Small film crews and survey firms want steady pictures from the air with the mirrorless camera they already own. They need a six-rotor camera drone with a three-axis gimbal. One person carries it in a car, opens it at the site, flies for a few minutes, lands on rough grass and changes the battery. The camera must be able to look all round without the aircraft showing in the picture.

The owner supplies the camera and the six-cell flight battery. The drone is sold ready to fly apart from these. It flies in dry weather from 0 to 40 °C.

| Subject | Target or limit |
|---|---|
| Volume | 500 a year |
| Works cost, without camera and flight battery | €3,000 at most |
| Camera | usually 1.2 kg, up to 2 kg; body up to 150 mm wide; 1/4-20 tripod thread (ISO 1222) |
| Flight battery | 22.2 V; up to 2 kg and 160 × 65 × 60 mm |
| Take-off mass | 8.2 kg at most |
| Thrust and motor power | 25 N a rotor; 3,000 W in all |
| Thrust to weight at take-off mass | at least 1.6 |
| Hover with a 1.2 kg camera | at least 8 minutes |
| Camera movement | pan a full turn; tilt from straight down to 30° up; roll 35° each way |
| Camera speed | 150°/s on each axis, reached in half a second |
| Clear view | all round, up to 30° above level |
| Packed size | within 700 × 700 × 700 mm; the gimbal may travel separately |
| Opening the airframe | by hand, with no loose parts |
| Landing | twice the take-off weight, shared by both sides |

# The design

## What the limits mean in newtons

At 8.2 kg the aircraft weighs 80 N, so each rotor carries 13.4 N in hover and 25 N at full thrust. A hard landing puts 80 N on each side. I estimate the empty aircraft at 5.45 kg, which leaves 2.75 kg. I hold back 0.2 kg and allow 2.55 kg for camera and battery together: a 1.2 kg camera with a 10 Ah pack of about 1.35 kg. Gimbal and battery tray are each built for 20 N, but not both at once.

## Layout choices

| Question | Chosen | Rejected, and why |
|---|---|---|
| Packing the arms | Fold down about a level hinge | Folding sideways: hinges are 138.5 mm apart and an arm with motor is 350 mm long, so it would lie across its neighbours |
| Legs | Swing up sideways | Fixed: the gimbal's corner sweeps 226 mm from the pan axis, and at that height a fixed leg is only 208 mm from that axis |
| Driving a leg | Servo, crank and link | Servo on the pivot: a hard landing gives 80 N × 0.184 m = 14.7 N m, against 2.4 N m stall |
| Holding the camera | Bearings on both sides | One side: 20 N × 0.14 m = 2.8 N m of twist in a single arm |
| Plates and tubes | Phenolic laminate | Carbon laminate: stiffer and stronger, but the cost aim rules it out where stress is low |

## Arms that lock without tools

Each arm is a 25 × 1 mm tube, with its rotor 321 mm along the tube from the hinge. Full thrust bends it with 25 N × 0.30 m = 7.5 N m at the root rivets, or 17 MPa. The rivet holes lie on the sides, at the neutral axis. At a modulus near 8 GPa the tip rises about 4 mm.

Thrust turns the arm up about its 5 mm hinge shaft and presses the root's back against ribs on the brackets. The 25 N × 0.321 m = 8.0 N m becomes about 255 to 400 N, depending on where along the ribs it bears. A knob on the top board catches a curved rib on the root and holds the arm up at rest. It turns 90° and clicks in at both ends.

The arms rise 8°. Without this, the underside of a side motor would sit 466 mm high, and the raised skid's axis is at 471 mm. With it, about 30 mm remains. The rotors also lean 3° sideways, alternately, so that part of their thrust helps the motors' reaction to turn the aircraft.

## Rotors

The propellers are 381 mm across, with about 60 mm between neighbouring discs. At 25 N the ideal power is 25 × √(25 / (2 × 1.2 × 0.114)) = 239 W. At 65% efficiency the shaft needs 370 W, or 0.5 N m near 7,000 rpm. The motor gives 0.5 N m lasting and 0.95 N m peak, so full thrust uses the whole lasting rating. The motors are open and cooled by slots in the bell, which the dry-weather limit allows.

## Legs that lock past centre

With the leg down, the 30 mm crank stands 5° past the line from servo to leg, and the link's eye rests on the front plate's edge. A hard landing puts 14.7 N m / 19.6 mm = 750 N into the link. It passes through the crank and its shaft, mostly into the front plate, and doesn't turn the servo. Lifting a leg takes about 0.16 kg × 9.81 × 0.3 m = 0.47 N m. The crank turns 130° for the leg's 75°, so the servo sees roughly 0.3 N m against 1 N m rated, less with the spring's help. A tie between both leg modules takes the spreading load off the bottom board.

## Gimbal and battery on one soft frame

Gimbal and battery hang from the same two rails on eight rubber dampers, so the battery's mass helps to steady the camera. They also balance each other. The gimbal with a 1.2 kg camera has 3.13 kg × 60 mm = 188 kg·mm ahead of centre; the pack has 1.35 × 119 = 161 behind, and slides back to make up the rest.

| Axis | Needed for 150°/s in 0.5 s | Motor, lasting / peak |
|---|---|---|
| Pan | 0.07 kg m² × 5.2 = 0.36 N m | 0.4 / 0.6 N m |
| Roll | 0.13 + 0.10 for 5 mm imbalance = 0.23 N m | 0.6 / 0.9 N m |
| Tilt | 0.06 + 0.10 = 0.16 N m | 0.4 / 0.6 N m |

The inertias are estimates. Pan and roll each have a 6805 bearing in the cage plate for the hanging load. The plate centres the bearing, the bearing the hub, and the hub the rotor. The stator's screw holes are wide and it is tightened last, so the motor's own bearings aren't forced out of line.

## Pieces, materials and processes

| Family | Material | Process and what it asks |
|---|---|---|
| Brackets, arm roots, motor housings, hangers | PA6-GF30 | Injection moulded: 2,000 to 3,000 of each a year repay moulds; 0.6° draft |
| Bottom board, speed controllers | FR4 | Made as printed circuits |
| Top and motor boards, cage plates, tray | Phenolic laminate | Routed; flat, with rounded inside corners |
| Arm, leg and rail tubes | Phenolic laminate | Sawn, some cross-drilled |
| Gimbal arms, yoke, jaws; gear bases | Aluminium 6061-T6 | Milled: mostly 500 to 1,000 a year, too few for moulds |
| Hubs, motor bases, bells | Aluminium 6061-T6 | Turned, then milled or drilled |
| Crank and link | Aluminium 7075-T6 | Milled |
| Hinge and leg shafts | Stainless steel 303 | Tapped, ground |
| Heat sinks | Aluminium A380 | Die-cast; 3,000 a year |
| Skid buffers | Silicone | Pressed |

The rotor motors' stators and magnets, the gimbal motors, servos, bearings, dampers, slip ring, flight control units and batteries' plugs are bought.

## Power and leads

Full power draws 3,000 W / 22.2 V = 135 A. The frame's floor is itself the distribution board, which saves a harness to six arms. Arm leads run inside the tubes, with slack at the hinge. The two main leads end in one male and one female plug, so the pack can't be connected backwards. A slip ring carries control and video past the pan axis.

## Building and servicing

Brackets and pillars go on the bottom board, then the leg modules, hangers and upper rails. The arms are pinned in before the top board closes over them. The damped frame follows, and the gimbal last. Eight screws and a keyed plug release the gimbal for transport.

## Check against the brief

| Target | Verdict |
|---|---|
| Cost | Open: not costed yet, and every piece must be priced at 500 a year before release; laminate, moulded fittings and the board as floor serve it |
| Camera | Width and thread met: 206 mm between uprights, 90 mm on the nearer side of the mount; 2 kg in rough flight to be tested |
| Battery | Size met: 74 mm inside the straps, 78 mm under the upper bridge, and the tray is open at the rear; 2 kg missed with the usual camera, which leaves 1.35 kg. A 2 kg pack makes 5.45 + 1.2 + 2 = 8.65 kg. Question to the buyer: is 1.35 kg enough, or may the take-off mass rise, with the legs worked out anew? The model's legs are worked out for 8.2 kg |
| Take-off mass | To be weighed: 5.45 + 2.55 = 8.0 kg by estimate, with little in hand |
| Thrust | To be tested, as it takes the full lasting torque |
| Power | Missed with a freshly charged pack: each controller holds its draw to 22.5 A, so at 25.2 V the six take 3,402 W. They must also measure voltage and hold 500 W each, which isn't in the model yet |
| Thrust to weight | To be tested: 148 / 80 = 1.84 if the thrust is proved |
| Hover | About 10 minutes (563 W ideal / 0.55 = 46 A; 80% of 10 Ah); to be tested |
| Movement | Met: pan 360° each way, tilt ±120°, roll ±45°; pan only with legs up |
| Speed | To be tested; pan has least in hand |
| Clear view | Met with the aircraft level: lowest obstruction, a raised skid's end, is 38° above level. Leaning about 9° sideways brings it down to 30°; the lean in flight is to be worked out |
| Packed size | Met: about 570 × 470 × 615 mm with the gimbal off |
| Opening | Met: six knobs, no loose parts |
| Landing | To be tested: leg shaft about 190 MPa against a yield near 240; leg tube 36 MPa at its bolt holes, before their notch effect. A notch factor near 2.5 makes that 90 MPa, about what phenolic laminate bears, so the bolt must turn 90°, to the neutral axis, with its front end sunk flush, as the raised link passes 0.5 mm from the seat there |
| Dry weather, 0 to 40 °C | Motor heat to be tested |

Weak spots, of which the first two stay open:
- A 2 kg camera leaves 0.55 kg for the pack, or about 4 minutes, and moves the centre of mass about 20 mm forward. Will that do for the buyer?
- The camera's height setting skips drops from 26.5 to 34.5 mm, and each millimetre of drop comes off the 50 mm ground clearance. At the full 57.5 mm the uprights would reach 7.5 mm below the skids' buffers, so the legs must grow by what the tallest camera and rough grass need.
- Laminate arms flex more than carbon would.

design.py (build123d, millimetres) builds the pieces and their assembly, and ends with product, the parts list, where each made piece names the folder of its shop programs. Its other words: bodies: what moves as one, the first standing still; joins: how the copies of a body hold; joints: a tree, each at 0 in the pose drawn; stops: copies that meet at the end of a range; loops: pins that close a linkage; springs: their two ends; cables: drawn only; order: each copy with the way it comes from, and how far; show: about six seconds of the product at work; carries: the load of its use; yearly: how many are made in a year; spec: the ratings, loads, sizes and flows of such a product; drives: what moves each axis; tools: tool points with their payload; balances: it walks, flies, swims or balances. Part 1 of 4:

FILE: design.py
"""Folding six-rotor camera aircraft with retracting legs and a three-axis brushless gimbal."""

from functools import cache
from math import acos, atan2, cos, degrees, dist, hypot, radians, sin, tan

from build123d import *


# ---- Centre frame: radii from the aircraft's axis, heights from the floor
STATIONS = (240, 300, 0, 60, 120, 180)  # motors 1 to 6; the first two are the red nose arms
BOARD_Z, BOARD_T, BRACKET_H, TOP_T = 452, 2, 38, 1.5
DECK_Z = BOARD_Z + BOARD_T
TOP_Z = DECK_Z + BRACKET_H
LOBE_R, LOBE_HALF, WAIST_R, WAIST_HALF = 135.7, 22, 108, 25
COVER_R, PILLAR_R, PILLAR_D = 69, 62, 5
PIVOT_R, PIVOT_UP, HINGE_D, HINGE_L = 138.5, 5.5, 5, 41
BRACKET_Y, BRACKET_T, BRACKET_BACK = 17.6, 6, 116
BRACKET_SCREW_R, BRACKET_PEG_R, STOP_R = 119.5, 131, 126
LOCK_R, LOCK_REACH, LOCK_TURN, LOCK_STUB, LOCK_KEY_R, LOCK_KEY_AT, LOCK_KEY_D, LOCK_GAP = 117, 18, 90, 6, 4.2, 225, 2.4, 0.9
NUB_R, NUB_D, NUB_TIP, NUB_H = 7.6, 2.4, 1.2, 0.5  # the knob's detent
WAVE_BORE, WAVE_D, WAVE_H, RETAINER_T = 9, 11.8, 2.4, 1.5  # the detent's spring as fitted, and its seat
LOCK_UNDER, GROOVE_TOP, GROOVE_DRAFT = 3.5, 7.6, 4  # the groove under the knob's head
MAST_FOOT, MAST_D, MAST_TOP, ANTENNA_D = 34, 4, 599, 62

# ---- Arms: x along the tube from the hinge, z along the rotor from the tube's axis
RISE, LEAN, TUBE_UP, ARM_L = 8, 3, 21.5, 321
TUBE_D, TUBE_WALL, SOCKET_R = 25, 1, 14.5
ROOT_L, ROOT_FLOOR, ROOT_RIVET_X, CATCH_X, CATCH_T = 36, -3.5, 19.5, 2, 5
HOUSING_MOUTH, HOUSING_FLOOR, HOUSING_RIVET_X = -55, -35.5, -45
RING_R, RING_WALL, RING_HALF, LUG_R = 31, 3, 4.5, 29.5
SINK_H, ESC_T, SINK_DECK, SINK_BORE, SINK_BAY_R, SINK_FINS = 6.5, 1.6, 1.7, 33, 24, 40
ESC_COVER_T, ESC_COVER_ROOM, LENS_T = 2.6, 1.4, 0.4
ESC_Z = -RING_HALF - SINK_H - ESC_T
GROMMET_LIP, MOTOR_BOARD_T, SLEEVE_L = 1.5, 2, 5
MOTOR_Z = RING_HALF + GROMMET_LIP + MOTOR_BOARD_T
MOTOR_D, MOTOR_PCD, STATOR_D, STATOR_L, STATOR_BORE, STATOR_SEAT = 46, 25, 41, 14, 13, 8
MOTOR_SHAFT_D, MOTOR_SHAFT_L, LOWER_BEARING_Z = 4, 37, 2
BELL_Z, BELL_T, BELL_SLOTS, BELL_POST_H = 32.5, 6, 10, 9.5
BLADE_PIVOT, BLADE_EYE, BLADE_T, WASHER_T, PROP_D, PROP_PITCH = 19.5, 12, 3, 0.5, 381, 132
BLADE_PIN_D, BLADE_PIN_L, BLADE_SEAT, PROP_COVER_T = 4, 10, 4.2, 2
BLADE_Z = BELL_Z + BELL_POST_H + WASHER_T + BLADE_T / 2
PROP_COVER_Z = BLADE_Z + BLADE_T / 2 + WASHER_T
# Blade rows, evenly spaced from the pivot to the tip: chord, thickness, thickness at the edges, share of the full pitch angle
BLADE_ROWS = ((10, 2.5, 1.9, 0), (13, 2.6, 1.4, 0.17), (27, 2.7, 0.9, 0.68), (33.5, 2.5, 0.8, 0.97), (32.5, 2.4, 0.8, 1), (30.5, 2.3, 0.8, 1), (28.5, 2.1, 0.8, 1), (26.5, 2, 0.8, 1),
              (24.5, 1.9, 0.8, 1), (22.4, 1.8, 0.8, 1), (20.3, 1.7, 0.8, 1), (18.2, 1.6, 0.8, 1), (16.1, 1.5, 0.8, 1), (14, 1.4, 0.8, 1), (12, 1.3, 0.8, 1))
BLADE_STEP = (PROP_D / 2 - BLADE_PIVOT) / (len(BLADE_ROWS) - 1)
ROTOR_POSE = (92, 105, 89, 110, 100, 87)
ARM_FOLD, FOLD_PAN = (87, 87, 85, 95, 95, 85), (-25, 30)
BLADE_FOLD = (-101, 135)

# ---- Landing gear, on the +x side
LEG_SPLAY, LEG_L, LEG_LIFT, SKID_X, SKID_D, SKID_L, BUFFER_D = 26, 420, 75, 262, 16, 456, 27
LEG_X, LEG_Z = SKID_X - LEG_L * sin(radians(LEG_SPLAY)), BUFFER_D / 2 + LEG_L * cos(radians(LEG_SPLAY))
SEAT_L, SEAT_FLOOR, SEAT_HEAD, SEAT_FORK, SEAT_LUG, SEAT_BOLT = 58, 10, 14, 19, (-17.5, -38), 53
TEE_H, TEE_FLOOR, TEE_HALF, TEE_RIVET, COLLAR_AT, COLLAR_EYE = 32, 10, 22, 18, 166, 19
SERVO_X, SERVO_Z, CRANK_L, CRANK_T, CRANK_Y, PAST_CENTRE = 118, 418, 30, 4, -21.5, 5
LINK_Y, LINK_W, PIN_D, PIN_SPIGOT, LEG_SHAFT_D = -17, 11, 6, 5, 6
GEAR_FRONT, GEAR_PLATE_T, GEAR_IN, GEAR_OUT, GEAR_H = -15, 3, 56, 134, 19
GEAR_REAR = GEAR_FRONT + HINGE_L
GEAR_MID = (GEAR_FRONT + GEAR_REAR) / 2
GEAR_TOP_SCREWS = [(x, y) for x in (86, 110) for y in (-16, 16)]
GEAR_RELIEF, RAIL_GRUB_Y = 3.5, 15.5
GEAR_TIE_T, GEAR_TIE_SCREWS = 2, [(59.5, y) for y in (-15.5, 15.5)]
GEAR_PLATE_SCREWS = ((80, 444), (130, 444))
SERVO_SCREWS = [(SERVO_X - 10 + x, SERVO_Z + z) for x in (-24, 24) for z in (-5, 5)]  # standard servo, holes 48 x 10
SPLINE_TEETH, SPLINE_D, SPLINE_ROOT, SPLINE_L, SPLINE_PLAY = 25, 5.9, 5.4, 4, 0.04  # standard servo's 25-tooth spline
SPRING_STUD, STUD_L, STUD_D, STUD_GROOVE = (102, 404), 10.5, 5, 3
GEAR_BOARD, GEAR_BOARD_AT, GEAR_BOARD_OFF = (58, 17), (105, 440.5), 3

# ---- Payload rails and dampers, on the +x side
RAIL_D, UPPER_X, UPPER_Z, UPPER_HALF = 12, 68, 442.5, 95
LOWER_X, LOWER_Z, LOWER_FRONT, LOWER_REAR = 62, 354, -154, 206
HANGER_Y, HANGER_T, HANGER_SCREW_X, DAMPER_X, DAMPER_STEP, DAMPER_H, DAMPER_T = 82, 10, 81, 97, 24, 11, 2
DAMPER_PLATE_Z = LOWER_Z + RAIL_D / 2
FOOT_Z = DAMPER_PLATE_Z - DAMPER_H
FOOT_SCREW, SADDLE_SCREW, SADDLE_PEG, TRAY_Y, TRAY_HALF = 5, 9, 3, 121, 70
STRAP_X, STRAP_ROWS, STRAP_W, GRIP_X, GRIP_T = 39, (-48, 35), 20, 32.5, 1.5
MOUNT_Z, MOUNT_T, MOUNT_HALF, MOUNT_SCREWS, INSERT_D, INSERT_L = 321, 4, 82, (69, 83), 4, 6

# ---- Gimbal: y from the pan axis, z from the floor
PAN_Y, PAN_POSE, ROLL_POSE, AXIS_Z, TILT_Y = -60, -2.5, 1, 112, -135
GIMBAL_MOTOR_D, ROLL_MOTOR_D, GIMBAL_MOTOR_L, STATOR_PCD, ROTOR_PCD = 59.5, 76, 22, 30, 19
HUB_D, HUB_L, HUB_SHOULDER, HUB_BORE, COLLAR_L, HOLDER_D, HOLDER_PCD = 25, 26, 11, 8, 8, 49, 43
ROTOR_BORE, SPIGOT, BEARING_SUNK, STATOR_HOLE, HOME_R, HOME_AT = 12.7, 1.5, 1, 3.5, 28.5, 120
CAGE_T, CAGE_GAP, PAN_CAGE_R, PAN_SPACER_R, ROLL_CAGE_R, ROLL_SPACER_R = 3, 31, 38.5, 35, 47, 43
PAN_ARM_T, PAN_ARM_HALF, POST_Y, POST_T = 4, 18, 94, 16
PAN_MOTOR_Z = MOUNT_Z - HUB_L - GIMBAL_MOTOR_L
POST_TOP = PAN_MOTOR_Z - PAN_ARM_T - AXIS_Z
POST_SCREWS = [(x, z) for x in (-14.5, 14.5) for z in (54, 97)]
ROLL_MOTOR_Y = POST_Y + CAGE_GAP
ADAPTER_Y = ROLL_MOTOR_Y - GIMBAL_MOTOR_L - HUB_L
YOKE_T, YOKE_WEB, YOKE_HALF, YOKE_SCREWS, YOKE_TUBE_L = 12, 3.5, 139.5, ((-23, 19.5), (23, 19.5), (0, -19.5)), 165
INNER_X, INNER_T, OUTER_T, TILT_CLAMPS, TILT_BOLT = 116, 8, 4, (50, 80), 14.8
OUTER_X = INNER_X + INNER_T + CAGE_GAP
UPRIGHT_X, UPRIGHT_T, UPRIGHT_HALF, UPRIGHT_UP, UPRIGHT_WEB, UPRIGHT_RAIL, SLIDER_SCREW = 103, 11, 20, 84, 2, 3, 15.5
CROSS_D, CROSS_DROP, CAMERA_X, CAMERA_CLAMP_X, CAMERA_BASE_UP, CAMERA_BASE_T = 18, 43, -13, 36, 12, 5
CAMERA_PLATE, CAMERA_SCREW_Y, PLATE_PLAY, JAW_SCREWS = (-55, 60), 42, 0.3, ((24, -14), (24, 14))
JAW_H, JAW_SUNK, PLATE_STOP, SENSOR_LEAD = 6, 2, (9, 17), 3.5
SWITCH_AT, SLIP_RING_PCD = (30, 87), 18

# ---- Where leads meet the boards
ARM_PAD_R, ARM_PAD_Y, ARM_SOCKET_R, ARM_PLUG_R, ARM_PLUG_UP, ARM_PLUG_L = 100, 5.5, 108, 64, 27, 20
MAIN_GROMMET_Y, MAIN_LEAD_UP = 102, 19
MAIN_LAND = (14, 18)
MAIN_PADS, ACCESSORY_PADS, FRONT_WAY = ((14, 52), (-14, 52)), ((-26, -56), (-33, -56)), (28, -76)
MODULE_SOCKET, SIGNAL_SOCKET, SENDER_SOCKET, GEAR_SOCKET = (-42, -40), (42, -55), (-36, 46), (42, 46)
ESC_SUPPLY, ESC_SIGNAL, ESC_PHASE_R, ESC_PHASES = ((-17, 4.2), (-17, -4.2)), ((-16, 0), (-18, 0)), 12.5, (-70, 0, 70)
GEAR_HEADERS = {"supply": (16.5, -4), "input": (8, -4), "right": (16.3, 4), "left": (7.3, 4)}

DRAFT, LEAD_IN, SEAT_GRIP = 0.6, 0.5, 0.01  # bearing seats are M7
PITCH = {2: 0.4, 2.5: 0.45, 3: 0.5}
X, Y, Z = Vector(1, 0, 0), Vector(0, 1, 0), Vector(0, 0, 1)


# ---------------------------------------------------------------- sketch and feature helpers
def polar(r, angle):
    return r * cos(radians(angle)), r * sin(radians(angle))


def ring_of(r, count, start=0):
    return [polar(r, start + 360 * k / count) for k in range(count)]


def spline_teeth(play=0):
    """The corners of the servo's spline, or with play those of its socket."""
    return [polar(((SPLINE_ROOT if k % 2 else SPLINE_D) + play) / 2, 180 * k / SPLINE_TEETH) for k in range(2 * SPLINE_TEETH)]


def turn(point, angle):
    """The corner (u, v) or (u, v, radius), turned about the origin."""
    return (*polar(hypot(*point[:2]), degrees(atan2(point[1], point[0])) + angle), *point[2:])


def both_sides(corners):
    """The right half of an outline, followed by the left."""
    return [*corners, *[(-c[0], *c[1:]) for c in reversed(corners) if c[0]]]


def upward(edges):
    face = Face(Wire(edges))
    return face if face.normal_at().Z > 0 else -face


def outline(*corners, r=0):
    """A face through corners (u, v) or (u, v, radius)."""
    if sum(a[0] * b[1] - a[1] * b[0] for a, b in zip(corners, corners[1:] + corners[:1])) < 0:
        corners = corners[::-1]
    points, ends, edges = [Vector(*c[:2]) for c in corners], [], []
    for k, p in enumerate(points):
        radius = corners[k][2] if len(corners[k]) > 2 else r
        back, on = (points[k - 1] - p).normalized(), (points[(k + 1) % len(points)] - p).normalized()
        half = radians(back.get_angle(on)) / 2
        ends.append((p + back * radius / tan(half), p + (back + on).normalized() * radius * (1 / sin(half) - 1), p + on * radius / tan(half)))
    for k, (first, middle, last) in enumerate(ends):
        edges.append(Edge.make_line(ends[k - 1][2], first))
        if first != last:
            edges.append(Edge.make_three_point_arc(first, middle, last))
    return upward(edges)


def hull(*circles):
    """A face stretched anticlockwise round circles (u, v, radius)."""
    ways = [degrees(atan2(b[1] - a[1], b[0] - a[0]) - acos((a[2] - b[2]) / dist(a[:2], b[:2]))) for a, b in zip(circles, circles[1:] + circles[:1])]
    on = lambda c, angle: Vector(*c[:2]) + Vector(*polar(c[2], angle))
    edges = []
    for k, c in enumerate(circles):
        start, sweep = ways[k - 1], (ways[k] - ways[k - 1]) % 360
        edges.append(Edge.make_three_point_arc(on(c, start), on(c, start + sweep / 2), on(c, start + sweep)))
        edges.append(Edge.make_line(on(c, ways[k]), on(circles[(k + 1) % len(circles)], ways[k])))
    return upward(edges)


def oblong(u0, u1, v0, v1, r=0):
    return outline((u0, v0), (u1, v0), (u1, v1), (u0, v1), r=r)


def slot(a, b, width):
    return hull((*a, width / 2), (*b, width / 2))


def disc(d, at=(0, 0)):
    return Face(Wire.make_circle(d / 2, Plane((*at, 0))))


def arc_slot(r, start, end, width):
    a, b, w = Vector(*polar(r, start)), Vector(*polar(r, end)), width / 2
    arc = lambda radius: Edge.make_three_point_arc(*[polar(radius, t) for t in (start, (start + end) / 2, end)])
    return upward([arc(r + w), Edge.make_three_point_arc(polar(r + w, end), b + Vector(*polar(w, end + 90)), polar(r - w, end)),
                   arc(r - w), Edge.make_three_point_arc(polar(r - w, start), a + Vector(*polar(w, start - 90)), polar(r + w, start))])


def pad(faces, z0, z1, taper=0, plane=Plane.XY, mode=Mode.ADD):
    """Extrudes faces from z0 to z1 of the plane; with a taper they narrow toward z1."""
    for face in faces if isinstance(faces, list) else [faces]:
        placed = plane.offset(z0) * (face if z1 > z0 else -face)
        extrude(placed, abs(z1 - z0), dir=placed.normal_at(), taper=taper, mode=mode)


def pocket(faces, z0, z1, taper=0, plane=Plane.XY):
    pad(faces, z0, z1, taper, plane, Mode.SUBTRACT)


def drafted(face, z0, z1, parting=0, plane=Plane.XY):
    """A moulded body, widest at the parting."""
    pad(face, parting, z1, DRAFT, plane)
    pad(face, parting, z0, DRAFT, plane)


def rod(d, start, way, length, d_end=None, mode=Mode.ADD):
    plane = Plane(start, z_dir=way)
    add(Solid.make_cone(d / 2, d_end / 2, length, plane) if d_end else Solid.make_cylinder(d / 2, length, plane), mode=mode)


def bore(d, start, way, length, d_end=None):
    rod(d, start, way, length, d_end, Mode.SUBTRACT)


def holes(d, spots, z0, z1):
    add([Solid.make_cylinder(d / 2, abs(z1 - z0), Plane((*p, min(z0, z1)))) for p in spots], mode=Mode.SUBTRACT)


def lead_in(d, mouth, way):
    bore(d + 2 * LEAD_IN, mouth, way, LEAD_IN, d)


def socket(d, floor, way, depth):
    """A cored socket for a tube: drafted, with a lead-in."""
    mouth = drawn(d, depth - LEAD_IN)
    bore(d, floor, way, depth - LEAD_IN, mouth)
    lead_in(mouth, Vector(floor) + way * depth, -way)


def tapped(d, start, way, depth):
    """A blind metric thread; its core hole runs three pitches further."""
    bore(d, start, way, depth)
    bore(d - PITCH[d], start, way, depth + 3 * PITCH[d])


def turned(*profile, mode=Mode.ADD):
    """Revolves corners (radius, z) about Z."""
    revolve(Plane.XZ * outline(*profile), Axis.Z, mode=mode)


def drawn(d, length):
    """The mouth of a cored bore that is d across at its floor."""
    return d + 2 * length * tan(radians(DRAFT))


def plate(shape, t, openings=(), drilled=None, middle=False):
    """A routed plate: its outline, its windows, and its holes by diameter."""
    z0 = -t / 2 if middle else 0
    with BuildPart() as part:
        pad(shape, z0, z0 + t)
        pocket(list(openings), z0, z0 + t)
        for d, spots in (drilled or {}).items():
            holes(d, spots, z0, z0 + t)
    return part.part


def tube(d, length, wall=TUBE_WALL):
    with BuildPart() as part:
        rod(d, (0, 0, 0), Z, length)
        bore(d - 2 * wall, (0, 0, 0), Z, length)
    return part.part


def spacer(d, length, thread, waist=None):
    """A round pillar, tapped at both ends; waist: its diameter between two collars, and their length."""
    with BuildPart() as part:
        neck = [(d / 2, waist[1]), (waist[0] / 2, waist[1]), (waist[0] / 2, length - waist[1]), (d / 2, length - waist[1])] if waist else []
        turned((0, 0), (d / 2 - 0.3, 0), (d / 2, 0.3), *neck, (d / 2, length - 0.3), (d / 2 - 0.3, length), (0, length))
        if length < 20:
            bore(thread, (0, 0, 0), Z, length)
        else:
            tapped(thread, (0, 0, 0), Z, 8.5)
            tapped(thread, (0, 0, length), -Z, 8.5)
    return part.part


def case(w, l, h, r=2, edge=0.8):
    """The box of a bought unit, standing on z = 0."""
    with BuildPart() as part:
        pad(oblong(-w / 2, w / 2, -l / 2, l / 2, r), 0, h)
        fillet(part.edges().group_by(Axis.Z)[-1], edge)
    return part.part


# ---------------------------------------------------------------- sizes that follow from the others
LUGS, NUBS, NUB_HOLES = ring_of(LUG_R, 4, 45), ring_of(NUB_R, 2, 45), ring_of(NUB_R, 4, 45)
MOTOR_SCREWS, BLADE_PIVOTS = ring_of(MOTOR_PCD / 2, 4, 45), ring_of(BLADE_PIVOT, 2)
PILLARS = ring_of(PILLAR_R, 6, 30)
ROTOR_SCREWS, STATOR_SCREWS, HOLDER_SCREWS = ring_of(ROTOR_PCD / 2, 4, 45), ring_of(STATOR_PCD / 2, 4, 45), ring_of(HOLDER_PCD / 2, 4)
PAN_SPACERS, ROLL_SPACERS = ring_of(PAN_SPACER_R, 6), [polar(ROLL_SPACER_R, a) for a in (-90, -20, 200)]
TILT_BOLTS = [(u, v) for u in TILT_CLAMPS for v in (-TILT_BOLT, TILT_BOLT)]
BRACKET_SCREWS, BRACKET_PEGS = ([turn((r, y), a) for a in STATIONS for y in (-BRACKET_Y, BRACKET_Y)] for r in (BRACKET_SCREW_R, BRACKET_PEG_R))
GEAR_SCREWS = [(s * x, GEAR_MID + y) for s in (1, -1) for x, y in GEAR_TOP_SCREWS]
HANGER_SCREWS = [(s * HANGER_SCREW_X, y) for s in (1, -1) for y in (-HANGER_Y, HANGER_Y)]
SLIP_RING_SCREWS = ring_of(SLIP_RING_PCD / 2, 3, 90)
SADDLE_ROWS = [y + v for y in (-HANGER_Y, HANGER_Y) for v in (-DAMPER_STEP, DAMPER_STEP)] + [TRAY_Y, TRAY_Y + TRAY_HALF]
MAST_SCREWS = ((0, -11), (0, 11))
TRAY_SCREWS = [(s * LOWER_X + x, y) for s in (1, -1) for y in (0, TRAY_HALF) for x in (-SADDLE_SCREW, SADDLE_SCREW)]
ROOT_BACK = (STOP_R - PIVOT_R + TUBE_UP * sin(radians(RISE))) / cos(radians(RISE))
ARM_TUBE_L = ARM_L + HOUSING_FLOOR - ROOT_FLOOR
LEG_TUBE_L = LEG_L - SEAT_FLOOR - TEE_FLOOR
# With the leg down the crank stands just past the line from the servo to the seat's lug, and the link's eye rests on the front plate:
# the aircraft's weight locks the leg, and none of it reaches the servo.
LUG_AT = tuple(a + b for a, b in zip((LEG_X, LEG_Z), turn(SEAT_LUG, LEG_SPLAY)))
DEAD_CENTRE = degrees(atan2(LUG_AT[1] - SERVO_Z, LUG_AT[0] - SERVO_X))
CRANK_POSE = DEAD_CENTRE - PAST_CENTRE
KNEE_AT = tuple(a + b for a, b in zip((SERVO_X, SERVO_Z), polar(CRANK_L, CRANK_POSE)))
LINK_L, LINK_POSE = dist(KNEE_AT, LUG_AT), degrees(atan2(LUG_AT[1] - KNEE_AT[1], LUG_AT[0] - KNEE_AT[0]))
RAISED = tuple(a + b - c for a, b, c in zip((LEG_X, LEG_Z), turn(SEAT_LUG, LEG_SPLAY + LEG_LIFT), (SERVO_X, SERVO_Z)))
CRANK_TURN = degrees(atan2(RAISED[1], RAISED[0]) + acos((CRANK_L**2 + hypot(*RAISED) ** 2 - LINK_L**2) / (2 * CRANK_L * hypot(*RAISED)))) - CRANK_POSE
SPRING_TOP = Vector(SPRING_STUD[0], GEAR_REAR - STUD_L + 1.5, SPRING_STUD[1])
SPRING_END = Vector(LEG_X, 0, LEG_Z) + Plane.XZ.from_local_coords(turn((COLLAR_EYE, -COLLAR_AT), LEG_SPLAY))


# ---------------------------------------------------------------- centre frame
def star(notched):
    """The six-lobed outline of the centre boards; the upper one is notched for the arm roots."""
    half = [(WAIST_R, WAIST_HALF, 6), (LOBE_R, LOBE_HALF, 2)] + [(LOBE_R, SOCKET_R + 0.4, 0.5), (STOP_R - 0.4, SOCKET_R + 0.4, 1.3)] * notched
    lobe = [(r, -y, radius) for r, y, radius in half] + half[::-1]
    return [turn(c, a) for a in sorted(STATIONS) for c in lobe]


BOTTOM_HOLES = {3.2: BRACKET_SCREWS + HANGER_SCREWS, 3.1: BRACKET_PEGS, 2.7: PILLARS + GEAR_SCREWS, 14: [FRONT_WAY]}
LEAD_HOLES = {4.5: MAIN_PADS, 2.2: [*ACCESSORY_PADS, *(turn((ARM_PAD_R, y), a) for a in STATIONS for y in (-ARM_PAD_Y, ARM_PAD_Y))]}  # plated


def make_bottom_board():
    """The power distribution board, which is also the frame's floor; leads pass down through the large hole."""
    lobes, x, y = star(False), HANGER_SCREW_X + 7, HANGER_Y + 7
    ear = [(x, 60, 6), (x, y, 6), (79, y, 2)]  # takes a hanger's screw
    quarter = [*lobes[2:4], *ear, *lobes[5:8]]
    return plate(outline(*both_sides([(u, -v, r) for u, v, r in quarter[::-1]] + quarter)), BOARD_T, drilled=BOTTOM_HOLES | LEAD_HOLES)


def make_terminal_cap():
    """Bonded under the board over a battery lead's solder joint."""
    w, l = MAIN_LAND
    ends = [(0, s * (l - w) / 2) for s in (-1, 1)]
    with BuildPart() as part:
        pad(slot(*ends, w + 4), 0, 4.5, 5)
        pocket(slot(*ends, w + 1), 0, 3.3, 5)
    return part.part


def make_top_board():
    window = [(75, -17), (95, -25), (95, 25), (75, 17)]
    ends = (LOCK_KEY_AT - LOCK_TURN, LOCK_KEY_AT)  # the key way ends the knob's quarter turn
    key_way = [arc_slot(LOCK_KEY_R, *ends, LOCK_KEY_D + 0.04), *(slot((0, 0), polar(LOCK_KEY_R, a), LOCK_KEY_D + 0.08) for a in ends)]
    with BuildPart() as part:
        pad(outline(*star(True)), 0, TOP_T)
        holes(2 * COVER_R + 1, [(0, 0)], 0, TOP_T)
        pocket([outline(*[turn(c, a + 30) for c in window], r=5) for a in STATIONS], 0, TOP_T)
        holes(LOCK_STUB + 0.2, ring_of(LOCK_R, 6), 0, TOP_T)
        pocket([Rot(0, 0, a) * Pos(LOCK_R, 0) * face for a in STATIONS for face in key_way], 0, TOP_T)
        holes(NUB_D, [turn((LOCK_R + u, v), a) for a in STATIONS for u, v in NUB_HOLES], 0, TOP_T)
        holes(3.2, BRACKET_SCREWS, 0, TOP_T)
        holes(3.1, BRACKET_PEGS, 0, TOP_T)
    return part.part


def make_top_cover():
    rays = [Rot(0, 0, a) * hull((22, 0, 2), (54, 0, 7)) for a in STATIONS]
    lights = [outline(*[turn(c, a + 30) for c in ((28, 0), (54, -12), (54, 12))], r=2.5) for a in STATIONS]
    return plate(disc(2 * COVER_R), TOP_T, rays + lights, {2.7: PILLARS + list(MAST_SCREWS)})


def make_pillar():
    return spacer(PILLAR_D, BRACKET_H, 2.5)


def make_hinge_shaft():
    return spacer(HINGE_D - 0.04, HINGE_L, 3)


BRACKET_PILOTS = [((BRACKET_SCREW_R - PIVOT_R, v, 0), way) for v, way in ((-PIVOT_UP, Y), (BRACKET_H - PIVOT_UP, -Y))]


def make_right_bracket():
    """Origin on the hinge; x outward, y up, z out of the fork."""
    back, front, low, high, t = BRACKET_BACK - PIVOT_R, -3, -PIVOT_UP, BRACKET_H - PIVOT_UP, BRACKET_T / 2
    with BuildPart() as part:
        drafted(outline((back, low), (front, low), (4.6, -3.8, 3), (4.6, 3, 3), (front, 9), (front, high), (back, high)), -t, t)
        pad(oblong(STOP_R - PIVOT_R - 4, STOP_R - PIVOT_R, 19, high - 1), -t + 0.5, -t - 7, DRAFT)  # takes the thrust
        lights = [outline((-15.5, 30), (-15.5, 9), (-5.5, 30), r=0.8), outline((-15.5, 4), (-15.5, -3), (-5.5, -3), (-5.5, 25), r=0.8), oblong(-20.7, -17.3, 6.5, 20.5, 0.8)]
        pocket(lights, t, -1, DRAFT)
        for (u, v, _), way in BRACKET_PILOTS:
            bore(2.4, (u, v, 0), way, 9.5)
            rod(3, (BRACKET_PEG_R - PIVOT_R, v + way.Y, 0), -way, 2.4)
        bore(HINGE_D, (0, 0, -t), Z, BRACKET_T)
    return part.part


def make_left_bracket():
    with BuildPart() as part:
        add(mirror(make_right_bracket(), Plane.XY, mode=Mode.PRIVATE))
    return part.part


def lock_groove():
    """It runs out through both sides of the knob's head, where the mould shuts on its leaning walls."""
    with BuildPart(mode=Mode.PRIVATE) as groove:
        pad(arc_slot(LOCK_REACH - 0.1, -45, 45, CATCH_T + 1), LOCK_UNDER, GROOVE_TOP, GROOVE_DRAFT)
    return groove.part


def make_lock_knob():
    """Origin where it stands on the top board. The groove under its head catches the rib on the arm's root.
    Shut and open, two nubs under its foot sit in holes of the board; turning lifts them out against the wave washer, with 9 to 14 N at the tip."""
    under, reach = LOCK_UNDER, LOCK_REACH
    with BuildPart() as part:
        pad(slot((-0.5, 0), (reach + 3.5, 0), 9), under, 16.5, DRAFT)
        pad(disc(17, (reach, 0)), under, 9.5, DRAFT)
        pad(disc(12), under, 5, DRAFT)
        pad(slot(*NUBS, NUB_D + 1), under, 0, DRAFT)
        pad(disc(12), under, 0, DRAFT)
        for p in NUBS:
            rod(NUB_D - 0.04, (*p, 0), -Z, NUB_H, NUB_TIP)
        rod(LOCK_STUB, (0, 0, 0), -Z, TOP_T + LOCK_GAP)
        pad(slot((0, 0), polar(LOCK_KEY_R, LOCK_KEY_AT), LOCK_KEY_D), 0, 0.2 - TOP_T)
        add(lock_groove(), mode=Mode.SUBTRACT)
        pocket([disc(5, (x, 0)) for x in (reach - 2.5, reach + 3.5)], 16.5, 9.3, DRAFT)
        pocket(disc(5, (8, 0)), 16.5, 6, DRAFT)
        pocket(disc(5), 16.5, 8.5, DRAFT)
        bore(2.4, (0, 0, -TOP_T - LOCK_GAP), Z, 9)
    return part.part


def make_lock_retainer():
    """Origin on the wave washer's seat. The boss centres the washer, and ends the knob's lift before the washer is solid."""
    boss = WAVE_H - LOCK_GAP
    with BuildPart() as part:
        pad(disc(12), 0, -RETAINER_T, DRAFT)
        pad(disc(WAVE_BORE - 0.4), 0, boss, DRAFT)
        holes(3.1, [(0, 0)], -RETAINER_T, boss)
    return part.part


def make_mast_holder():
    with BuildPart() as part:
        pad(outline(*both_sides([(14, 0), (14, 4, 1), (5.5, 4, 2.5), (5.5, MAST_FOOT, 1)])), -5.5, 5.5, plane=Plane.YZ)
        holes(2.5, MAST_SCREWS, 0, 4)
        turned((0, MAST_FOOT - 16.2), (MAST_D / 2 + 0.05, MAST_FOOT - 15), (MAST_D / 2 + 0.05, MAST_FOOT), (0, MAST_FOOT), mode=Mode.SUBTRACT)
    return part.part


MAST_Z = TOP_Z + TOP_T + MAST_FOOT - 15


def make_mast():
    r, length = MAST_D / 2, MAST_TOP - 2 - MAST_Z
    with BuildPart() as part:
        turned((0, 0), (r - 0.3, 0), (r, 0.3), (r, length - 0.3), (r - 0.3, length), (0, length))
    return part.part


def make_main_lead_grommet():
    """Takes the pull of the battery leads off their solder joints."""
    return plate(oblong(-21, 21, 0, MAIN_LEAD_UP + 7, 2), 4, drilled={5.9: [(x, MAIN_LEAD_UP) for x, _ in MAIN_PADS]})


def make_antenna_seat():
    with BuildPart() as part:
        turned((0, 0), (15, 0), (15, -2), (3.5, -2), (3.5, -8), (MAST_D / 2 + 0.05, -8), (MAST_D / 2 + 0.05, -2), (0, -2))
    return part.part


# ---------------------------------------------------------------- arms
ROOT_PANEL = ((6, -21.3), (33, -13), (6, -11.5))  # sunk into each cheek


def make_arm_root(eye=HINGE_D):
    """Origin on the tube's axis, above the hinge, whose eye is cored small and reamed."""
    back, boss, chin = ROOT_BACK, 4.5, -15.5
    with BuildPart() as part:
        keel = SOCKET_R - 30 * tan(radians(DRAFT))
        pad(hull((0, 0, SOCKET_R), (1 - keel, -30, 1), (keel - 1, -30, 1)), back - 1, ROOT_L + 1, plane=Plane.YZ)
        side = hull((0, -TUBE_UP, boss), (ROOT_L - 0.5, chin + 0.5, 0.5), (ROOT_L - 0.5, 30, 0.5), (back + 0.505 + 30 * tan(radians(RISE)), 30, 0.5), (back + 0.505, 0, 0.5), (back + 1.5, -14, 1))
        pad(side, -20, 20, plane=Plane.XZ, mode=Mode.INTERSECT)
        with BuildPart(mode=Mode.SUBTRACT):
            pad([oblong(6.5, 26, y, y + 10.8, 0.8) for y in (-11.8, 1)] + [oblong(28, 33.5, -11.8, 11.8, 0.8)], -27, -7, DRAFT)
            pad([oblong(y, y + 10.6, -16.8, -7, 0.8) for y in (-11.6, 1)], back - 1, 4.5, DRAFT, Plane.YZ)
            bore(2 * SOCKET_R + 0.4, (back - 2, 0, 0), X, 2 * ROOT_L)
        for s in (1, -1):
            pocket(outline(*ROOT_PANEL, r=0.6), s * SOCKET_R, s * (SOCKET_R - 1), 3, Plane.XZ)
        pad(Pos(CATCH_X - LOCK_REACH, 0) * arc_slot(LOCK_REACH, -15, 15, CATCH_T), 11.5, 19.5, DRAFT)  # its round ends lead the knob on
        socket(TUBE_D + 0.05, (ROOT_FLOOR, 0, 0), X, ROOT_L - ROOT_FLOOR)
        bore(21, (back - 1, 0, 0), X, 8, drawn(21, 8))
        bore(eye, (0, -20, -TUBE_UP), Y, 40)
        bore(3.3, (ROOT_RIVET_X, -20, 0), Y, 40)
    return part.part


def arm_tube(lean):
    """Along z from the root's floor; the outer rivet hole sets the motor's lean."""
    with BuildPart() as part:
        add(tube(TUBE_D, ARM_TUBE_L))
        bore(3.3, (0, -20, ROOT_RIVET_X - ROOT_FLOOR), Y, 40)
        bore(3.3, (0, 0, ARM_L + HOUSING_RIVET_X - ROOT_FLOOR), (*polar(1, lean), 0), 20)
    return part.part


def make_ccw_arm_tube():
    return arm_tube(LEAN)


def make_cw_arm_tube():
    return arm_tube(-LEAN)


def housing_cable_way():
    with BuildPart(mode=Mode.PRIVATE) as way:
        pad(slot((-3, 0), (3, 0), 6), HOUSING_FLOOR, -26, DRAFT, Plane.YZ)
    return way.part


def make_motor_housing():
    """Origin where the rotor's axis meets the tube's."""
    with BuildPart() as part:
        with BuildSketch(mode=Mode.PRIVATE) as band:
            Circle(RING_R)
            add(outline((HOUSING_MOUTH, -16.5), (-32, -16.5, 10), (-22, -21), (-22, 21), (-32, 16.5, 10), (HOUSING_MOUTH, 16.5)))
        drafted(band.face(), -RING_HALF, RING_HALF)
        rod(2 * SOCKET_R, (HOUSING_MOUTH, 0, 0), X, HOUSING_FLOOR + 1.5 - HOUSING_MOUTH)
        rod(2 * SOCKET_R, (HOUSING_FLOOR + 1.5, 0, 0), X, 3, 8)
        for z in (RING_HALF, -RING_HALF):
            pocket(disc(2 * (RING_R - RING_WALL) + 0.1), z, 0, DRAFT)
        for lug in LUGS:
            drafted(disc(7, lug), -RING_HALF, RING_HALF)
        holes(2.8, LUGS, -RING_HALF, RING_HALF)
        pocket(oblong(-60, HOUSING_MOUTH + 0.1, -20, 20), -20, 20)
        socket(TUBE_D + 0.05, (HOUSING_FLOOR, 0, 0), -X, HOUSING_FLOOR - HOUSING_MOUTH - 0.1)
        add(housing_cable_way(), mode=Mode.SUBTRACT)
        pocket([outline((-33, s * 8), (-29.2, s * 8), (-25.6, s * 15.8), (-33, s * 14.3), r=0.8) for s in (1, -1)], -SOCKET_R, 2.5, DRAFT)
        bore(3.3, (HOUSING_RIVET_X, 0, 0), -Z, 20)
    return part.part


PHASE_WAY = ((15.5, -3), (15.5, 3))  # the three phase leads rise here, side by side


def make_motor_board():
    with BuildSketch() as shape:
        Circle(28)
        add([outline(*[turn(c, a) for c in ((20, -14), (LUG_R + 8.5, 0, 4.8), (20, 14))]) for a in (45, 135, 225, 315)])
    return plate(shape.face(), MOTOR_BOARD_T, [slot(*PHASE_WAY, 6)], {5.6: LUGS, 3.2: MOTOR_SCREWS, 12: [(0, 0)]})


def make_damper_sleeve():
    with BuildPart() as part:
        turned((1.25, 0), (1.8, 0), (2, 0.3), (2, SLEEVE_L), (3.5, SLEEVE_L), (3.5, SLEEVE_L + 2), (3, SLEEVE_L + 2.5), (1.25, SLEEVE_L + 2.5))
        pocket([oblong(-4, 4, y, y + 2) for y in (-4.75, 2.75)], SLEEVE_L + 0.8, SLEEVE_L + 3)  # flats for a 5.5 spanner
    return part.part


def make_heat_sink():
    """Origin on the speed controller's upper face."""
    r, deck = RING_R - 0.5, 3.5
    with BuildPart() as part:
        pad(disc(2 * r), deck, 0, 2)
        pocket(disc(2 * r - 3.6), 0, SINK_DECK, 5)
        with BuildSketch(mode=Mode.PRIVATE) as bay:  # the capacitors and the other tall parts stand in it
            Circle(SINK_BAY_R)
            add(oblong(-1.5, r, -r, r), mode=Mode.SUBTRACT)
            Circle(SINK_BORE / 2)
            fillet([v for v in bay.vertices() if abs(v.X + 1.5) < 0.01], 2)
        pocket(bay.face(), 0, deck, 3)
        fins = [360 * k / SINK_FINS for k in range(SINK_FINS) if min(k % 10, 10 - k % 10) < 4]
        pad([Rot(0, 0, a) * oblong(r - 6, r - 0.2, -1.15, 1.15) for a in fins], deck, SINK_H - 0.3, 3)
        for lug in LUGS:
            pad(disc(7, lug), deck, SINK_H, 2)
            pad(disc(7, lug), deck, 0, 2)
            for z in (0, SINK_H):
                pocket(disc(3.2, lug), z, deck, 3)
    return part.part


BRIDGE_R, THERMAL_PAD_T = 21, 1


def make_thermal_pad():
    return plate(oblong(-3.5, 3.5, -6, 6, 1), THERMAL_PAD_T)  # squeezed to 0.7 between a half bridge and the heat sink


def eared_disc():
    with BuildSketch() as shape:
        Circle(RING_R - 0.5)
        add([outline(*[turn(c, a) for c in ((24, -12), (LUG_R + 6, 0, 3.8), (24, 12))]) for a in (45, 135, 225, 315)])
    return shape.face()


LAMP_AT, LENS = (-22, 0), ((-27, -8), (-17, -8), (-11, 0), (-17, 8), (-27, 8))
ESC_PHASE_LANDS = [polar(ESC_PHASE_R, a) for a in ESC_PHASES]
ESC_LEAD_HOLES = {2.4: [*ESC_SUPPLY, *ESC_PHASE_LANDS], 0.8: ESC_SIGNAL}  # plated


def make_speed_controller():
    """Its leads are pushed through from above and soldered from below, before the cover goes on."""
    return plate(eared_disc(), ESC_T, drilled={2.7: LUGS} | ESC_LEAD_HOLES)


def make_controller_cover():
    """Origin under the speed controller. An insulating dish that touches only the board's bare rim."""
    with BuildPart() as part:
        pad(eared_disc(), 0, -ESC_COVER_T, 5)
        pocket(disc(2 * RING_R - 4), 0, -ESC_COVER_ROOM, 5)
        for lug in LUGS:
            pad(disc(6, lug), -ESC_COVER_ROOM, 0, DRAFT)
        pocket(outline(*LENS, r=1.7), -ESC_COVER_T, LENS_T - ESC_COVER_T)
        holes(6, [LAMP_AT], -ESC_COVER_T, 0)
        holes(2.7, LUGS, -ESC_COVER_T, 0)
    return part.part


LENS_EDGE = [(LAMP_AT[0] + 0.97 * (x - LAMP_AT[0]), 0.97 * y, 1.5) for x, y in LENS]


def make_lamp_lens():
    return plate(outline(*LENS_EDGE), LENS_T)  # frosted, self-adhesive


def make_motor_base():
    r, top, seat = MOTOR_D / 2 - 1, STATOR_SEAT + STATOR_L, (9 - SEAT_GRIP) / 2
    with BuildPart() as part:
        turned((7.5, 0), (r, 0), (r, 2), (r - 0.8, 2.8), (r - 0.8, 5.5), (8, 5.5), (8, STATOR_SEAT), (STATOR_BORE / 2 - 0.02, STATOR_SEAT),
               (STATOR_BORE / 2 - 0.02, top - 0.4), (STATOR_BORE / 2 - 0.4, top), (seat + 0.3, top), (seat, top - 0.3), (seat, top - 4), (3.75, top - 4), (3.75, LOWER_BEARING_Z + 4),
               (seat, LOWER_BEARING_Z + 4), (seat, LOWER_BEARING_Z + 0.3), (seat + 0.3, LOWER_BEARING_Z), (7.5, LOWER_BEARING_Z))  # seats for two 684 bearings
        pocket([arc_slot(15.7, a - 17, a + 17, 8.4) for a in (0, 90, 180, 270)], 0, 5.5)
        holes(3, MOTOR_SCREWS, 0, 5.5)
    return part.part


CLIP_Z, BELL_GRUB_Z = LOWER_BEARING_Z - 0.65, 9
NECK_Z, NECK_D, NECK_HALF = BELL_Z + BELL_GRUB_Z - MOTOR_Z, 3.4, 1.6


def make_motor_shaft():
    r = MOTOR_SHAFT_D / 2
    with BuildPart() as part:  # groove for a DIN 6799 3.2 clip; the bell's set screw stands in the neck and backs up the press fit
        turned((0, 0.2), (r - 0.3, 0.2), (r, 0.5), (r, CLIP_Z - 0.05), (1.6, CLIP_Z - 0.05), (1.6, CLIP_Z + 0.6), (r, CLIP_Z + 0.6),
               (r, NECK_Z - NECK_HALF), (NECK_D / 2, NECK_Z - NECK_HALF), (NECK_D / 2, NECK_Z + NECK_HALF), (r, NECK_Z + NECK_HALF),
               (r, MOTOR_SHAFT_L - 0.1), (r - 0.3, MOTOR_SHAFT_L + 0.2), (0, MOTOR_SHAFT_L + 0.2))
    return part.part


def make_motor_bell():
    r, top, nose = MOTOR_D / 2, PROP_COVER_Z - BELL_Z, MOTOR_Z + STATOR_SEAT + STATOR_L - BELL_Z
    with BuildPart() as part:
        turned((0, nose), (2.75, nose), (2.75, 0), (r - 1.02, 0), (r - 1.02, 1.5), (r, 1.5), (r, BELL_T), (5, BELL_T), (5, top), (0, top))
        for x in (-BLADE_PIVOT, BLADE_PIVOT):
            rod(6.8, (x, 0, BELL_T), Z, BELL_POST_H - BELL_T)
        fan = [360 * (k + 0.5) / BELL_SLOTS for k in range(BELL_SLOTS)]
        pocket([Rot(0, 0, a) * slot((11, 0), (r + 3, 0), 4) for a in fan], 3.2, BELL_T)
        pocket([Rot(0, 0, a) * slot((11, 0), (17.5, 0), 4) for a in fan], 0, BELL_T)
        holes(3, BLADE_PIVOTS, 0, BELL_POST_H)
        holes(BLADE_PIN_D, BLADE_PIVOTS, BELL_POST_H - BLADE_SEAT, BELL_POST_H)  # reamed for the blade screws' shoulders
        holes(BLADE_PIN_D - 0.2, BLADE_PIVOTS, BELL_POST_H - BLADE_SEAT - 0.5, BELL_POST_H)
        holes(MOTOR_SHAFT_D - 0.02, [(0, 0)], nose, top)
        bore(3, (0, 0, BELL_GRUB_Z), Y, 6)
    return part.part


def blade_line(row):
    """Nine points across one row of the blade, from the trailing to the leading edge: y, mean height, thickness."""
    chord, thick, edge, share = BLADE_ROWS[row]
    angle = share * atan2(PROP_PITCH, radians(360) * (row * BLADE_STEP + BLADE_PIVOT))
    lead = 0.5 - 0.1 * min(share * 2, 1)
    shape = (0, 0.27, 0.5, 0.7, 0.87, 0.98, 1, 0.78, 0)
    return [(-(u := (k / 8 - 1 + lead) * chord) * cos(angle), u * sin(angle) + 0.035 * share * chord * (k / 8) * (1 - k / 8) * 4, edge + (thick - edge) * f) for k, f in enumerate(shape)]


def make_cw_blade():
    sections = []
    for row in range(len(BLADE_ROWS)):
        upper, lower = ([Vector(row * BLADE_STEP, y, z + side * t / 2) for y, z, t in blade_line(row)] for side in (1, -1))
        even = list(range(len(upper)))
        sections.append(Face(Wire([Edge.make_spline(upper, parameters=even), Edge.make_line(upper[-1], lower[-1]), Edge.make_spline(lower[::-1], parameters=even), Edge.make_line(lower[0], upper[0])])))
    with BuildPart() as part:
        loft(sections)
        rod(BLADE_EYE, (0, 0, -BLADE_T / 2), Z, BLADE_T)
        holes(BLADE_PIN_D + 0.1, [(0, 0)], -BLADE_T, BLADE_T)
    return part.part


def make_ccw_blade():
    with BuildPart() as part:
        add(mirror(make_cw_blade(), Plane.XZ, mode=Mode.PRIVATE))
    return part.part


def make_propeller_cover():
    with BuildPart() as part:
        pad(hull((-BLADE_PIVOT, 0, 4.5), (0, -1.5, 5.5), (BLADE_PIVOT, 0, 4.5), (0, 1.5, 5.5)), 0, PROP_COVER_T, DRAFT)
        pad(disc(9), PROP_COVER_T, 5, DRAFT)
        pocket(disc(5), 5, 1.8, DRAFT)
        holes(BLADE_PIN_D + 0.1, BLADE_PIVOTS, 0, PROP_COVER_T)
    return part.part


# ---------------------------------------------------------------- landing gear
GEAR_RELIEFS = ((ARM_PAD_R - 6.5, ARM_PAD_R + 6.5), (113.5, GEAR_OUT + 1))  # clear of the arm leads' solder joints and the bracket screws


def make_gear_base():
    """Origin under the bottom board, on the aircraft's middle plane."""
    half = HINGE_L / 2
    with BuildPart() as part:
        pad(oblong(GEAR_IN, GEAR_OUT, -half, half, 1), -12, 0)
        pad(oblong(GEAR_IN, 78, -half, half, 1), -GEAR_H, -12)
        for x0, x1 in GEAR_RELIEFS:
            pocket(oblong(x0, x1, -half - 1, half + 1), -GEAR_RELIEF, 0)
        pocket(oblong(84, 126, 7.5 - half, half - 7.5, 4), -GEAR_H, 0)
        pocket(oblong(GEAR_IN + 3, GEAR_OUT - 3, 9 - half, half - 9, 4), -GEAR_H, 0)
        holes(2.5, GEAR_TOP_SCREWS, -12, 0)
        bore(RAIL_D + 0.1, (UPPER_X, -half, UPPER_Z - BOARD_Z), Y, HINGE_L)
        for s in (1, -1):
            for x, z in GEAR_PLATE_SCREWS:
                tapped(2.5, (x, s * half, z - BOARD_Z), -s * Y, 7)
        for x, y in GEAR_TIE_SCREWS:
            tapped(3, (x, y, -GEAR_H), Z, 7)
        bore(3, (UPPER_X, RAIL_GRUB_Y, UPPER_Z - BOARD_Z), -Z, GEAR_H)
    return part.part


def make_gear_tie():
    """Joins the two gear bases, so that the legs' spreading moments cancel and don't bend the bottom board."""
    half, spots = HINGE_L / 2 - 0.3, [(s * x, y) for s in (1, -1) for x, y in GEAR_TIE_SCREWS]
    return plate(oblong(-64.5, 64.5, -half, half, 3), GEAR_TIE_T, [oblong(-52, 52, -10, 10, 4)], {3.1: spots})


def make_leg_shaft():
    return spacer(LEG_SHAFT_D - 0.04, HINGE_L + 2 * GEAR_PLATE_T, 3)  # passes through both plates


def gear_plate(lower_edge, openings, drilled):
    """x outward and y up, from the leg's pivot."""
    here = lambda p: (p[0] - LEG_X, p[1] - LEG_Z, *p[2:])
    edge = [(GEAR_OUT + 1, 448.5, 2), (76.5, 448.5, 2), (76.5, 434, 3), (62, 434, 3), (62, 410, 8), (72, 382, 7), *lower_edge]
    drilled = {**drilled, LEG_SHAFT_D: [(LEG_X, LEG_Z)], 2.7: list(GEAR_PLATE_SCREWS) + drilled.get(2.7, [])}
    return plate(outline(*map(here, edge)), GEAR_PLATE_T, [Pos(-LEG_X, -LEG_Z) * f for f in openings], {d: [here(p) for p in spots] for d, spots in drilled.items()}, True)


def make_front_gear_plate():
    aside = -CRANK_L * sin(radians(PAST_CENTRE)) - LINK_W / 2  # this edge stops the link's eye
    low, high = ((SERVO_X + u, SERVO_Z + v) for u, v in (turn((along, aside), DEAD_CENTRE) for along in (46, 17)))
    return gear_plate([(*low, 5), (*high, 8), (123, 409, 6), (GEAR_OUT + 1, 435, 8)], [], {8.1: [(SERVO_X, SERVO_Z)]})


def make_rear_gear_plate():
    window = oblong(SERVO_X - 30.3, SERVO_X + 10.3, SERVO_Z - 10.3, SERVO_Z + 10.3, 1.3)  # for a standard 40 x 20 servo
    return gear_plate([(86, 383, 5), (111, 393, 5), (118, 404, 5), (GEAR_OUT + 2.5, 404, 3), (GEAR_OUT + 2.5, 436, 8)], [window], {4.2: SERVO_SCREWS, 2.7: [SPRING_STUD]})


def make_leg_seat():
    """Origin on the pivot; the leg leaves along -z, x outward."""
    r, (lug_x, lug_z) = SOCKET_R, SEAT_LUG
    with BuildPart() as part:
        side = outline((-r, -SEAT_L), (r, -SEAT_L), (r, -7, 8), (5, 6.5, 4), (-5, 6.5, 4), (-r, -7, 8), (-r, lug_z + 11, 7),
                       (lug_x - 5, lug_z + 3.5, 4), (lug_x - 5, lug_z - 3.5, 4), (-r, lug_z - 9, 4))
        pad(side, -r, r, plane=Plane.XZ)
        with BuildSketch(mode=Mode.PRIVATE) as corners:
            add(oblong(0, r + 1, -r - 1, r + 1))
            Circle(r, mode=Mode.SUBTRACT)
        pocket(corners.face(), -SEAT_L, -SEAT_HEAD)
        pocket(oblong(-r - 1, r + 1, -SEAT_FORK / 2, SEAT_FORK / 2), 2.5 - SEAT_FLOOR, SEAT_FLOOR)
        bore(TUBE_D + 0.1, (0, 0, -SEAT_L), Z, SEAT_L - SEAT_FLOOR)
        lead_in(TUBE_D + 0.1, (0, 0, -SEAT_L), Z)
        bore(LEG_SHAFT_D, (0, -r, 0), Y, 2 * r)
        bore(PIN_SPIGOT, (lug_x, -r, lug_z), Y, 2 * r)
        bore(3.2, (-r - 1, 0, -SEAT_BOLT), X, 2 * r + 2)
    return part.part


def make_pivot_sleeve():
    return tube(LEG_SHAFT_D + 3, GEAR_REAR - SOCKET_R - 0.1, 1.45)


SPLINE_Y = GEAR_REAR + GEAR_PLATE_T - 10
CRANK_SHAFT_L = SPLINE_Y - 0.5 - (CRANK_Y - CRANK_T / 2 + 0.2)

def make_crank_shaft():
    """Origin at the servo's end, which is broached for its spline; the flats drive the crank."""
    r, chip_room = SPLINE_ROOT / 2, SPLINE_L + 1.2
    with BuildPart() as part:
        turned((r, 0), (3.7, 0), (4, 0.3), (4, CRANK_SHAFT_L), (1.6, CRANK_SHAFT_L), (1.6, chip_room), (r, chip_room))
        pocket(outline(*spline_teeth(SPLINE_PLAY)), 0, SPLINE_L + 0.2)
        with BuildSketch(mode=Mode.PRIVATE) as flats:
            Circle(5)
            add(slot((-0.9, 0), (0.9, 0), 5.96), mode=Mode.SUBTRACT)
        pocket(flats.face(), CRANK_SHAFT_L - CRANK_T + 0.2, CRANK_SHAFT_L)
    return part.part


def make_crank():
    return plate(hull((0, 0, 6.5), (CRANK_L, 0, 5)), CRANK_T, [slot((-0.9, 0), (0.9, 0), 6)], {PIN_SPIGOT: [(CRANK_L, 0)]}, True)


def make_link():
    return plate(slot((0, 0), (LINK_L, 0), LINK_W), CRANK_T, drilled={PIN_D: [(0, 0), (LINK_L, 0)]}, middle=True)


PIN_L, SPIGOT_L = CRANK_T + 0.6, CRANK_T - 0.3


def make_link_pin():
    """Origin at its shoulder. The spigot takes the link's load; the screw only draws it home."""
    r, spigot = PIN_D / 2 - 0.02, PIN_SPIGOT / 2 - 0.01
    with BuildPart() as part:
        turned((1.5, -SPIGOT_L), (spigot - 0.3, -SPIGOT_L), (spigot, 0.3 - SPIGOT_L), (spigot, 0), (r, 0), (r, PIN_L), (4, PIN_L), (4, PIN_L + 0.9), (3.7, PIN_L + 1.2), (1.5, PIN_L + 1.2))
    return part.part


def make_spring_stud():
    r, groove = STUD_D / 2, STUD_GROOVE / 2
    with BuildPart() as part:
        turned((0, 0), (r, 0), (r, STUD_L - 2.3), (groove, STUD_L - 2.3), (groove, STUD_L - 0.7), (r, STUD_L - 0.7), (r, STUD_L), (0, STUD_L))
        tapped(2.5, (0, 0, 0), Z, 4.8)
    return part.part


def make_leg_tube():
    with BuildPart() as part:
        add(tube(TUBE_D, LEG_TUBE_L))
        bore(3.3, (-20, 0, TEE_RIVET - TEE_FLOOR), X, 40)
        bore(3.2, (-20, 0, LEG_L - TEE_FLOOR - SEAT_BOLT), X, 40)
    return part.part


def make_skid():
    return tube(SKID_D, SKID_L)


def make_skid_tee():
    """Origin on the skid's axis, which runs along y; the leg rises along z."""
    with BuildPart() as part:
        turned((0, -2), (8.8, -2), (SOCKET_R, TEE_FLOOR - 1.5), (SOCKET_R, TEE_H), (0, TEE_H))
        turned((0, 5), (10, 5), (11, 7), (11.05, TEE_FLOOR), (0, TEE_FLOOR), mode=Mode.SUBTRACT)
        rod(SKID_D + 3.6, (0, -TEE_HALF, 0), Y, 2 * TEE_HALF)
        for s in (1, -1):  # gussets
            drafted(outline((s * (SOCKET_R - 1), SKID_D / 2 + 1), (s * (TEE_HALF - 0.5), SKID_D / 2 + 1), (s * (SOCKET_R - 1), TEE_H - 9)), -1.1, 1.1, plane=Plane.YZ)
        socket(TUBE_D + 0.05, (0, 0, TEE_FLOOR), Z, TEE_H - TEE_FLOOR)
        for way in (Y, -Y):
            socket(SKID_D + 0.05, (0, 0, 0), way, TEE_HALF)
        bore(3.3, (-20, 0, TEE_RIVET), X, 40)
    return part.part


def make_skid_buffer():
    """Origin at the skid's end."""
    r, bore_r = BUFFER_D / 2, SKID_D / 2 - 0.1
    with BuildPart() as part:
        turned((0, 2.5), (10.8, 2.5, 2.5), (11, -6.4), (10.5, -6.9), (11, -7.4), (r, -10, 3), (r, -26, 3), (10.5, -29), (bore_r, -29), (bore_r, 0), (0, 0))
    return part.part


COLLAR_SCREW = -18


def make_spring_collar():
    with BuildPart() as part:
        drafted(disc(TUBE_D + 3.6), -4, 4)
        drafted(oblong(COLLAR_SCREW - 3.5, -12, -3.2, 3.2), -3.5, 3.5)
        drafted(oblong(12, COLLAR_EYE + 2.2, -1.2, 1.2), -3, 3)
        for z in (4, -4):
            pocket(disc(TUBE_D + 0.08), z, 0, DRAFT)
            pocket(oblong(-30, 0, -0.65, 0.65), z, 0, DRAFT)
        bore(2.7, (COLLAR_SCREW, -5, 0), Y, 10)
        bore(2, (COLLAR_EYE, -5, 0), Y, 10)
    return part.part


GEAR_BOARD_HOLES = [(GEAR_BOARD_AT[0] - x, z - GEAR_BOARD_AT[1]) for x, z in GEAR_PLATE_SCREWS]
GEAR_BUTTON, GEAR_LAMP = (0.2, -4.5), (0.2, 0)


def make_gear_board():
    w, l = GEAR_BOARD
    return plate(oblong(-w / 2, w / 2, -l / 2, l / 2, 1), 1.6, drilled={2.7: GEAR_BOARD_HOLES})


GEAR_COVER_WALL, GEAR_COVER_H, GEAR_COVER_SEAT, GEAR_COVER_WELL = 1.4, 8.5, 1.5, 2.8


def rounded_pad(face, z0, z1, radius, mode=Mode.ADD):
    """A drafted body whose edges at z1 are rounded."""
    with BuildPart(mode=Mode.PRIVATE) as block:
        pad(face, z0, z1, DRAFT)
        fillet(block.edges().group_by(Axis.Z)[-1 if z1 > z0 else 0], radius)
    add(block.part, mode=mode)


def make_gear_board_cover():
    """Origin on the board's face; windows for the plugs, the setting button and the lamp.
    Inside corners are rounded with half the wall, and with a quarter beside the board's edge and the screws' heads."""
    w, l, rim = GEAR_BOARD[0] / 2 + 0.4, GEAR_BOARD[1] / 2 + 0.4, -1.6 - GEAR_BOARD_OFF + 0.1
    wall, top, well, (x, y) = GEAR_COVER_WALL, GEAR_COVER_H, GEAR_COVER_WELL, GEAR_BOARD_HOLES[0]
    post_x, post_y = x - well - wall, y - well - wall
    with BuildPart() as part:
        rounded_pad(oblong(-w - wall, w + wall, -l - wall, l + wall, 1 + wall), rim, top, 1.5 * wall)
        rounded_pad(oblong(-w, w, -l, l, 1), rim, 0, wall / 4, Mode.SUBTRACT)
        rounded_pad(outline(*both_sides([(w, -l), (w, post_y), (post_x, post_y), (post_x, l)]), r=1), rim, top - wall, wall / 2, Mode.SUBTRACT)
        for s in (1, -1):
            rounded_pad(oblong(*sorted((s * (x - well), s * (w - 0.4))), y - well, l - 0.4, 1), top, GEAR_COVER_SEAT, wall / 4, Mode.SUBTRACT)
        holes(2.7, GEAR_BOARD_HOLES, 0, GEAR_COVER_SEAT)
        pocket([oblong(3, 20.5, -7.5, 7.5, 0.5), disc(3.5, GEAR_BUTTON), disc(2, GEAR_LAMP)], top - 2 * wall, top, DRAFT)
    return part.part


# ---------------------------------------------------------------- payload rails
def make_upper_rail():
    return tube(RAIL_D, 2 * UPPER_HALF)


def make_lower_rail():
    with BuildPart() as part:
        add(tube(RAIL_D, LOWER_REAR - LOWER_FRONT))
        for y in SADDLE_ROWS:
            bore(SADDLE_PEG + 0.1, (0, 0, y - LOWER_FRONT), X, RAIL_D)
    return part.part


def bridge(half):
    """Joins two rails; a set screw holds each eye."""
    with BuildPart() as part:
        pad(outline(*both_sides([(half - 14, -1, 5), (half - 6, -9, 5), (half + 9.5, -9, 6), (half + 9.5, 8, 6)])), -3, 3)
        holes(RAIL_D + 0.1, [(-half, 0), (half, 0)], -3, 3)
        pocket(slot((12 - half, 3.5), (half - 12, 3.5), 5.4), -3, 1.3)  # hollow at the back
        for s in (1, -1):
            bore(3, (s * half, 0, 0), s * X, 10)
            for z, way in ((3, -Z), (-3, Z)):
                lead_in(RAIL_D + 0.1, (s * half, 0, z), way)
    return part.part


def make_upper_bridge():
    return bridge(UPPER_X)


def make_lower_bridge():
    return bridge(LOWER_X)


HANGER_PILOTS = [((HANGER_SCREW_X - UPPER_X, BOARD_Z - UPPER_Z, 0), -Y)] + [((DAMPER_X - UPPER_X + x, FOOT_Z - UPPER_Z, 0), Y) for x in (-FOOT_SCREW, FOOT_SCREW)]
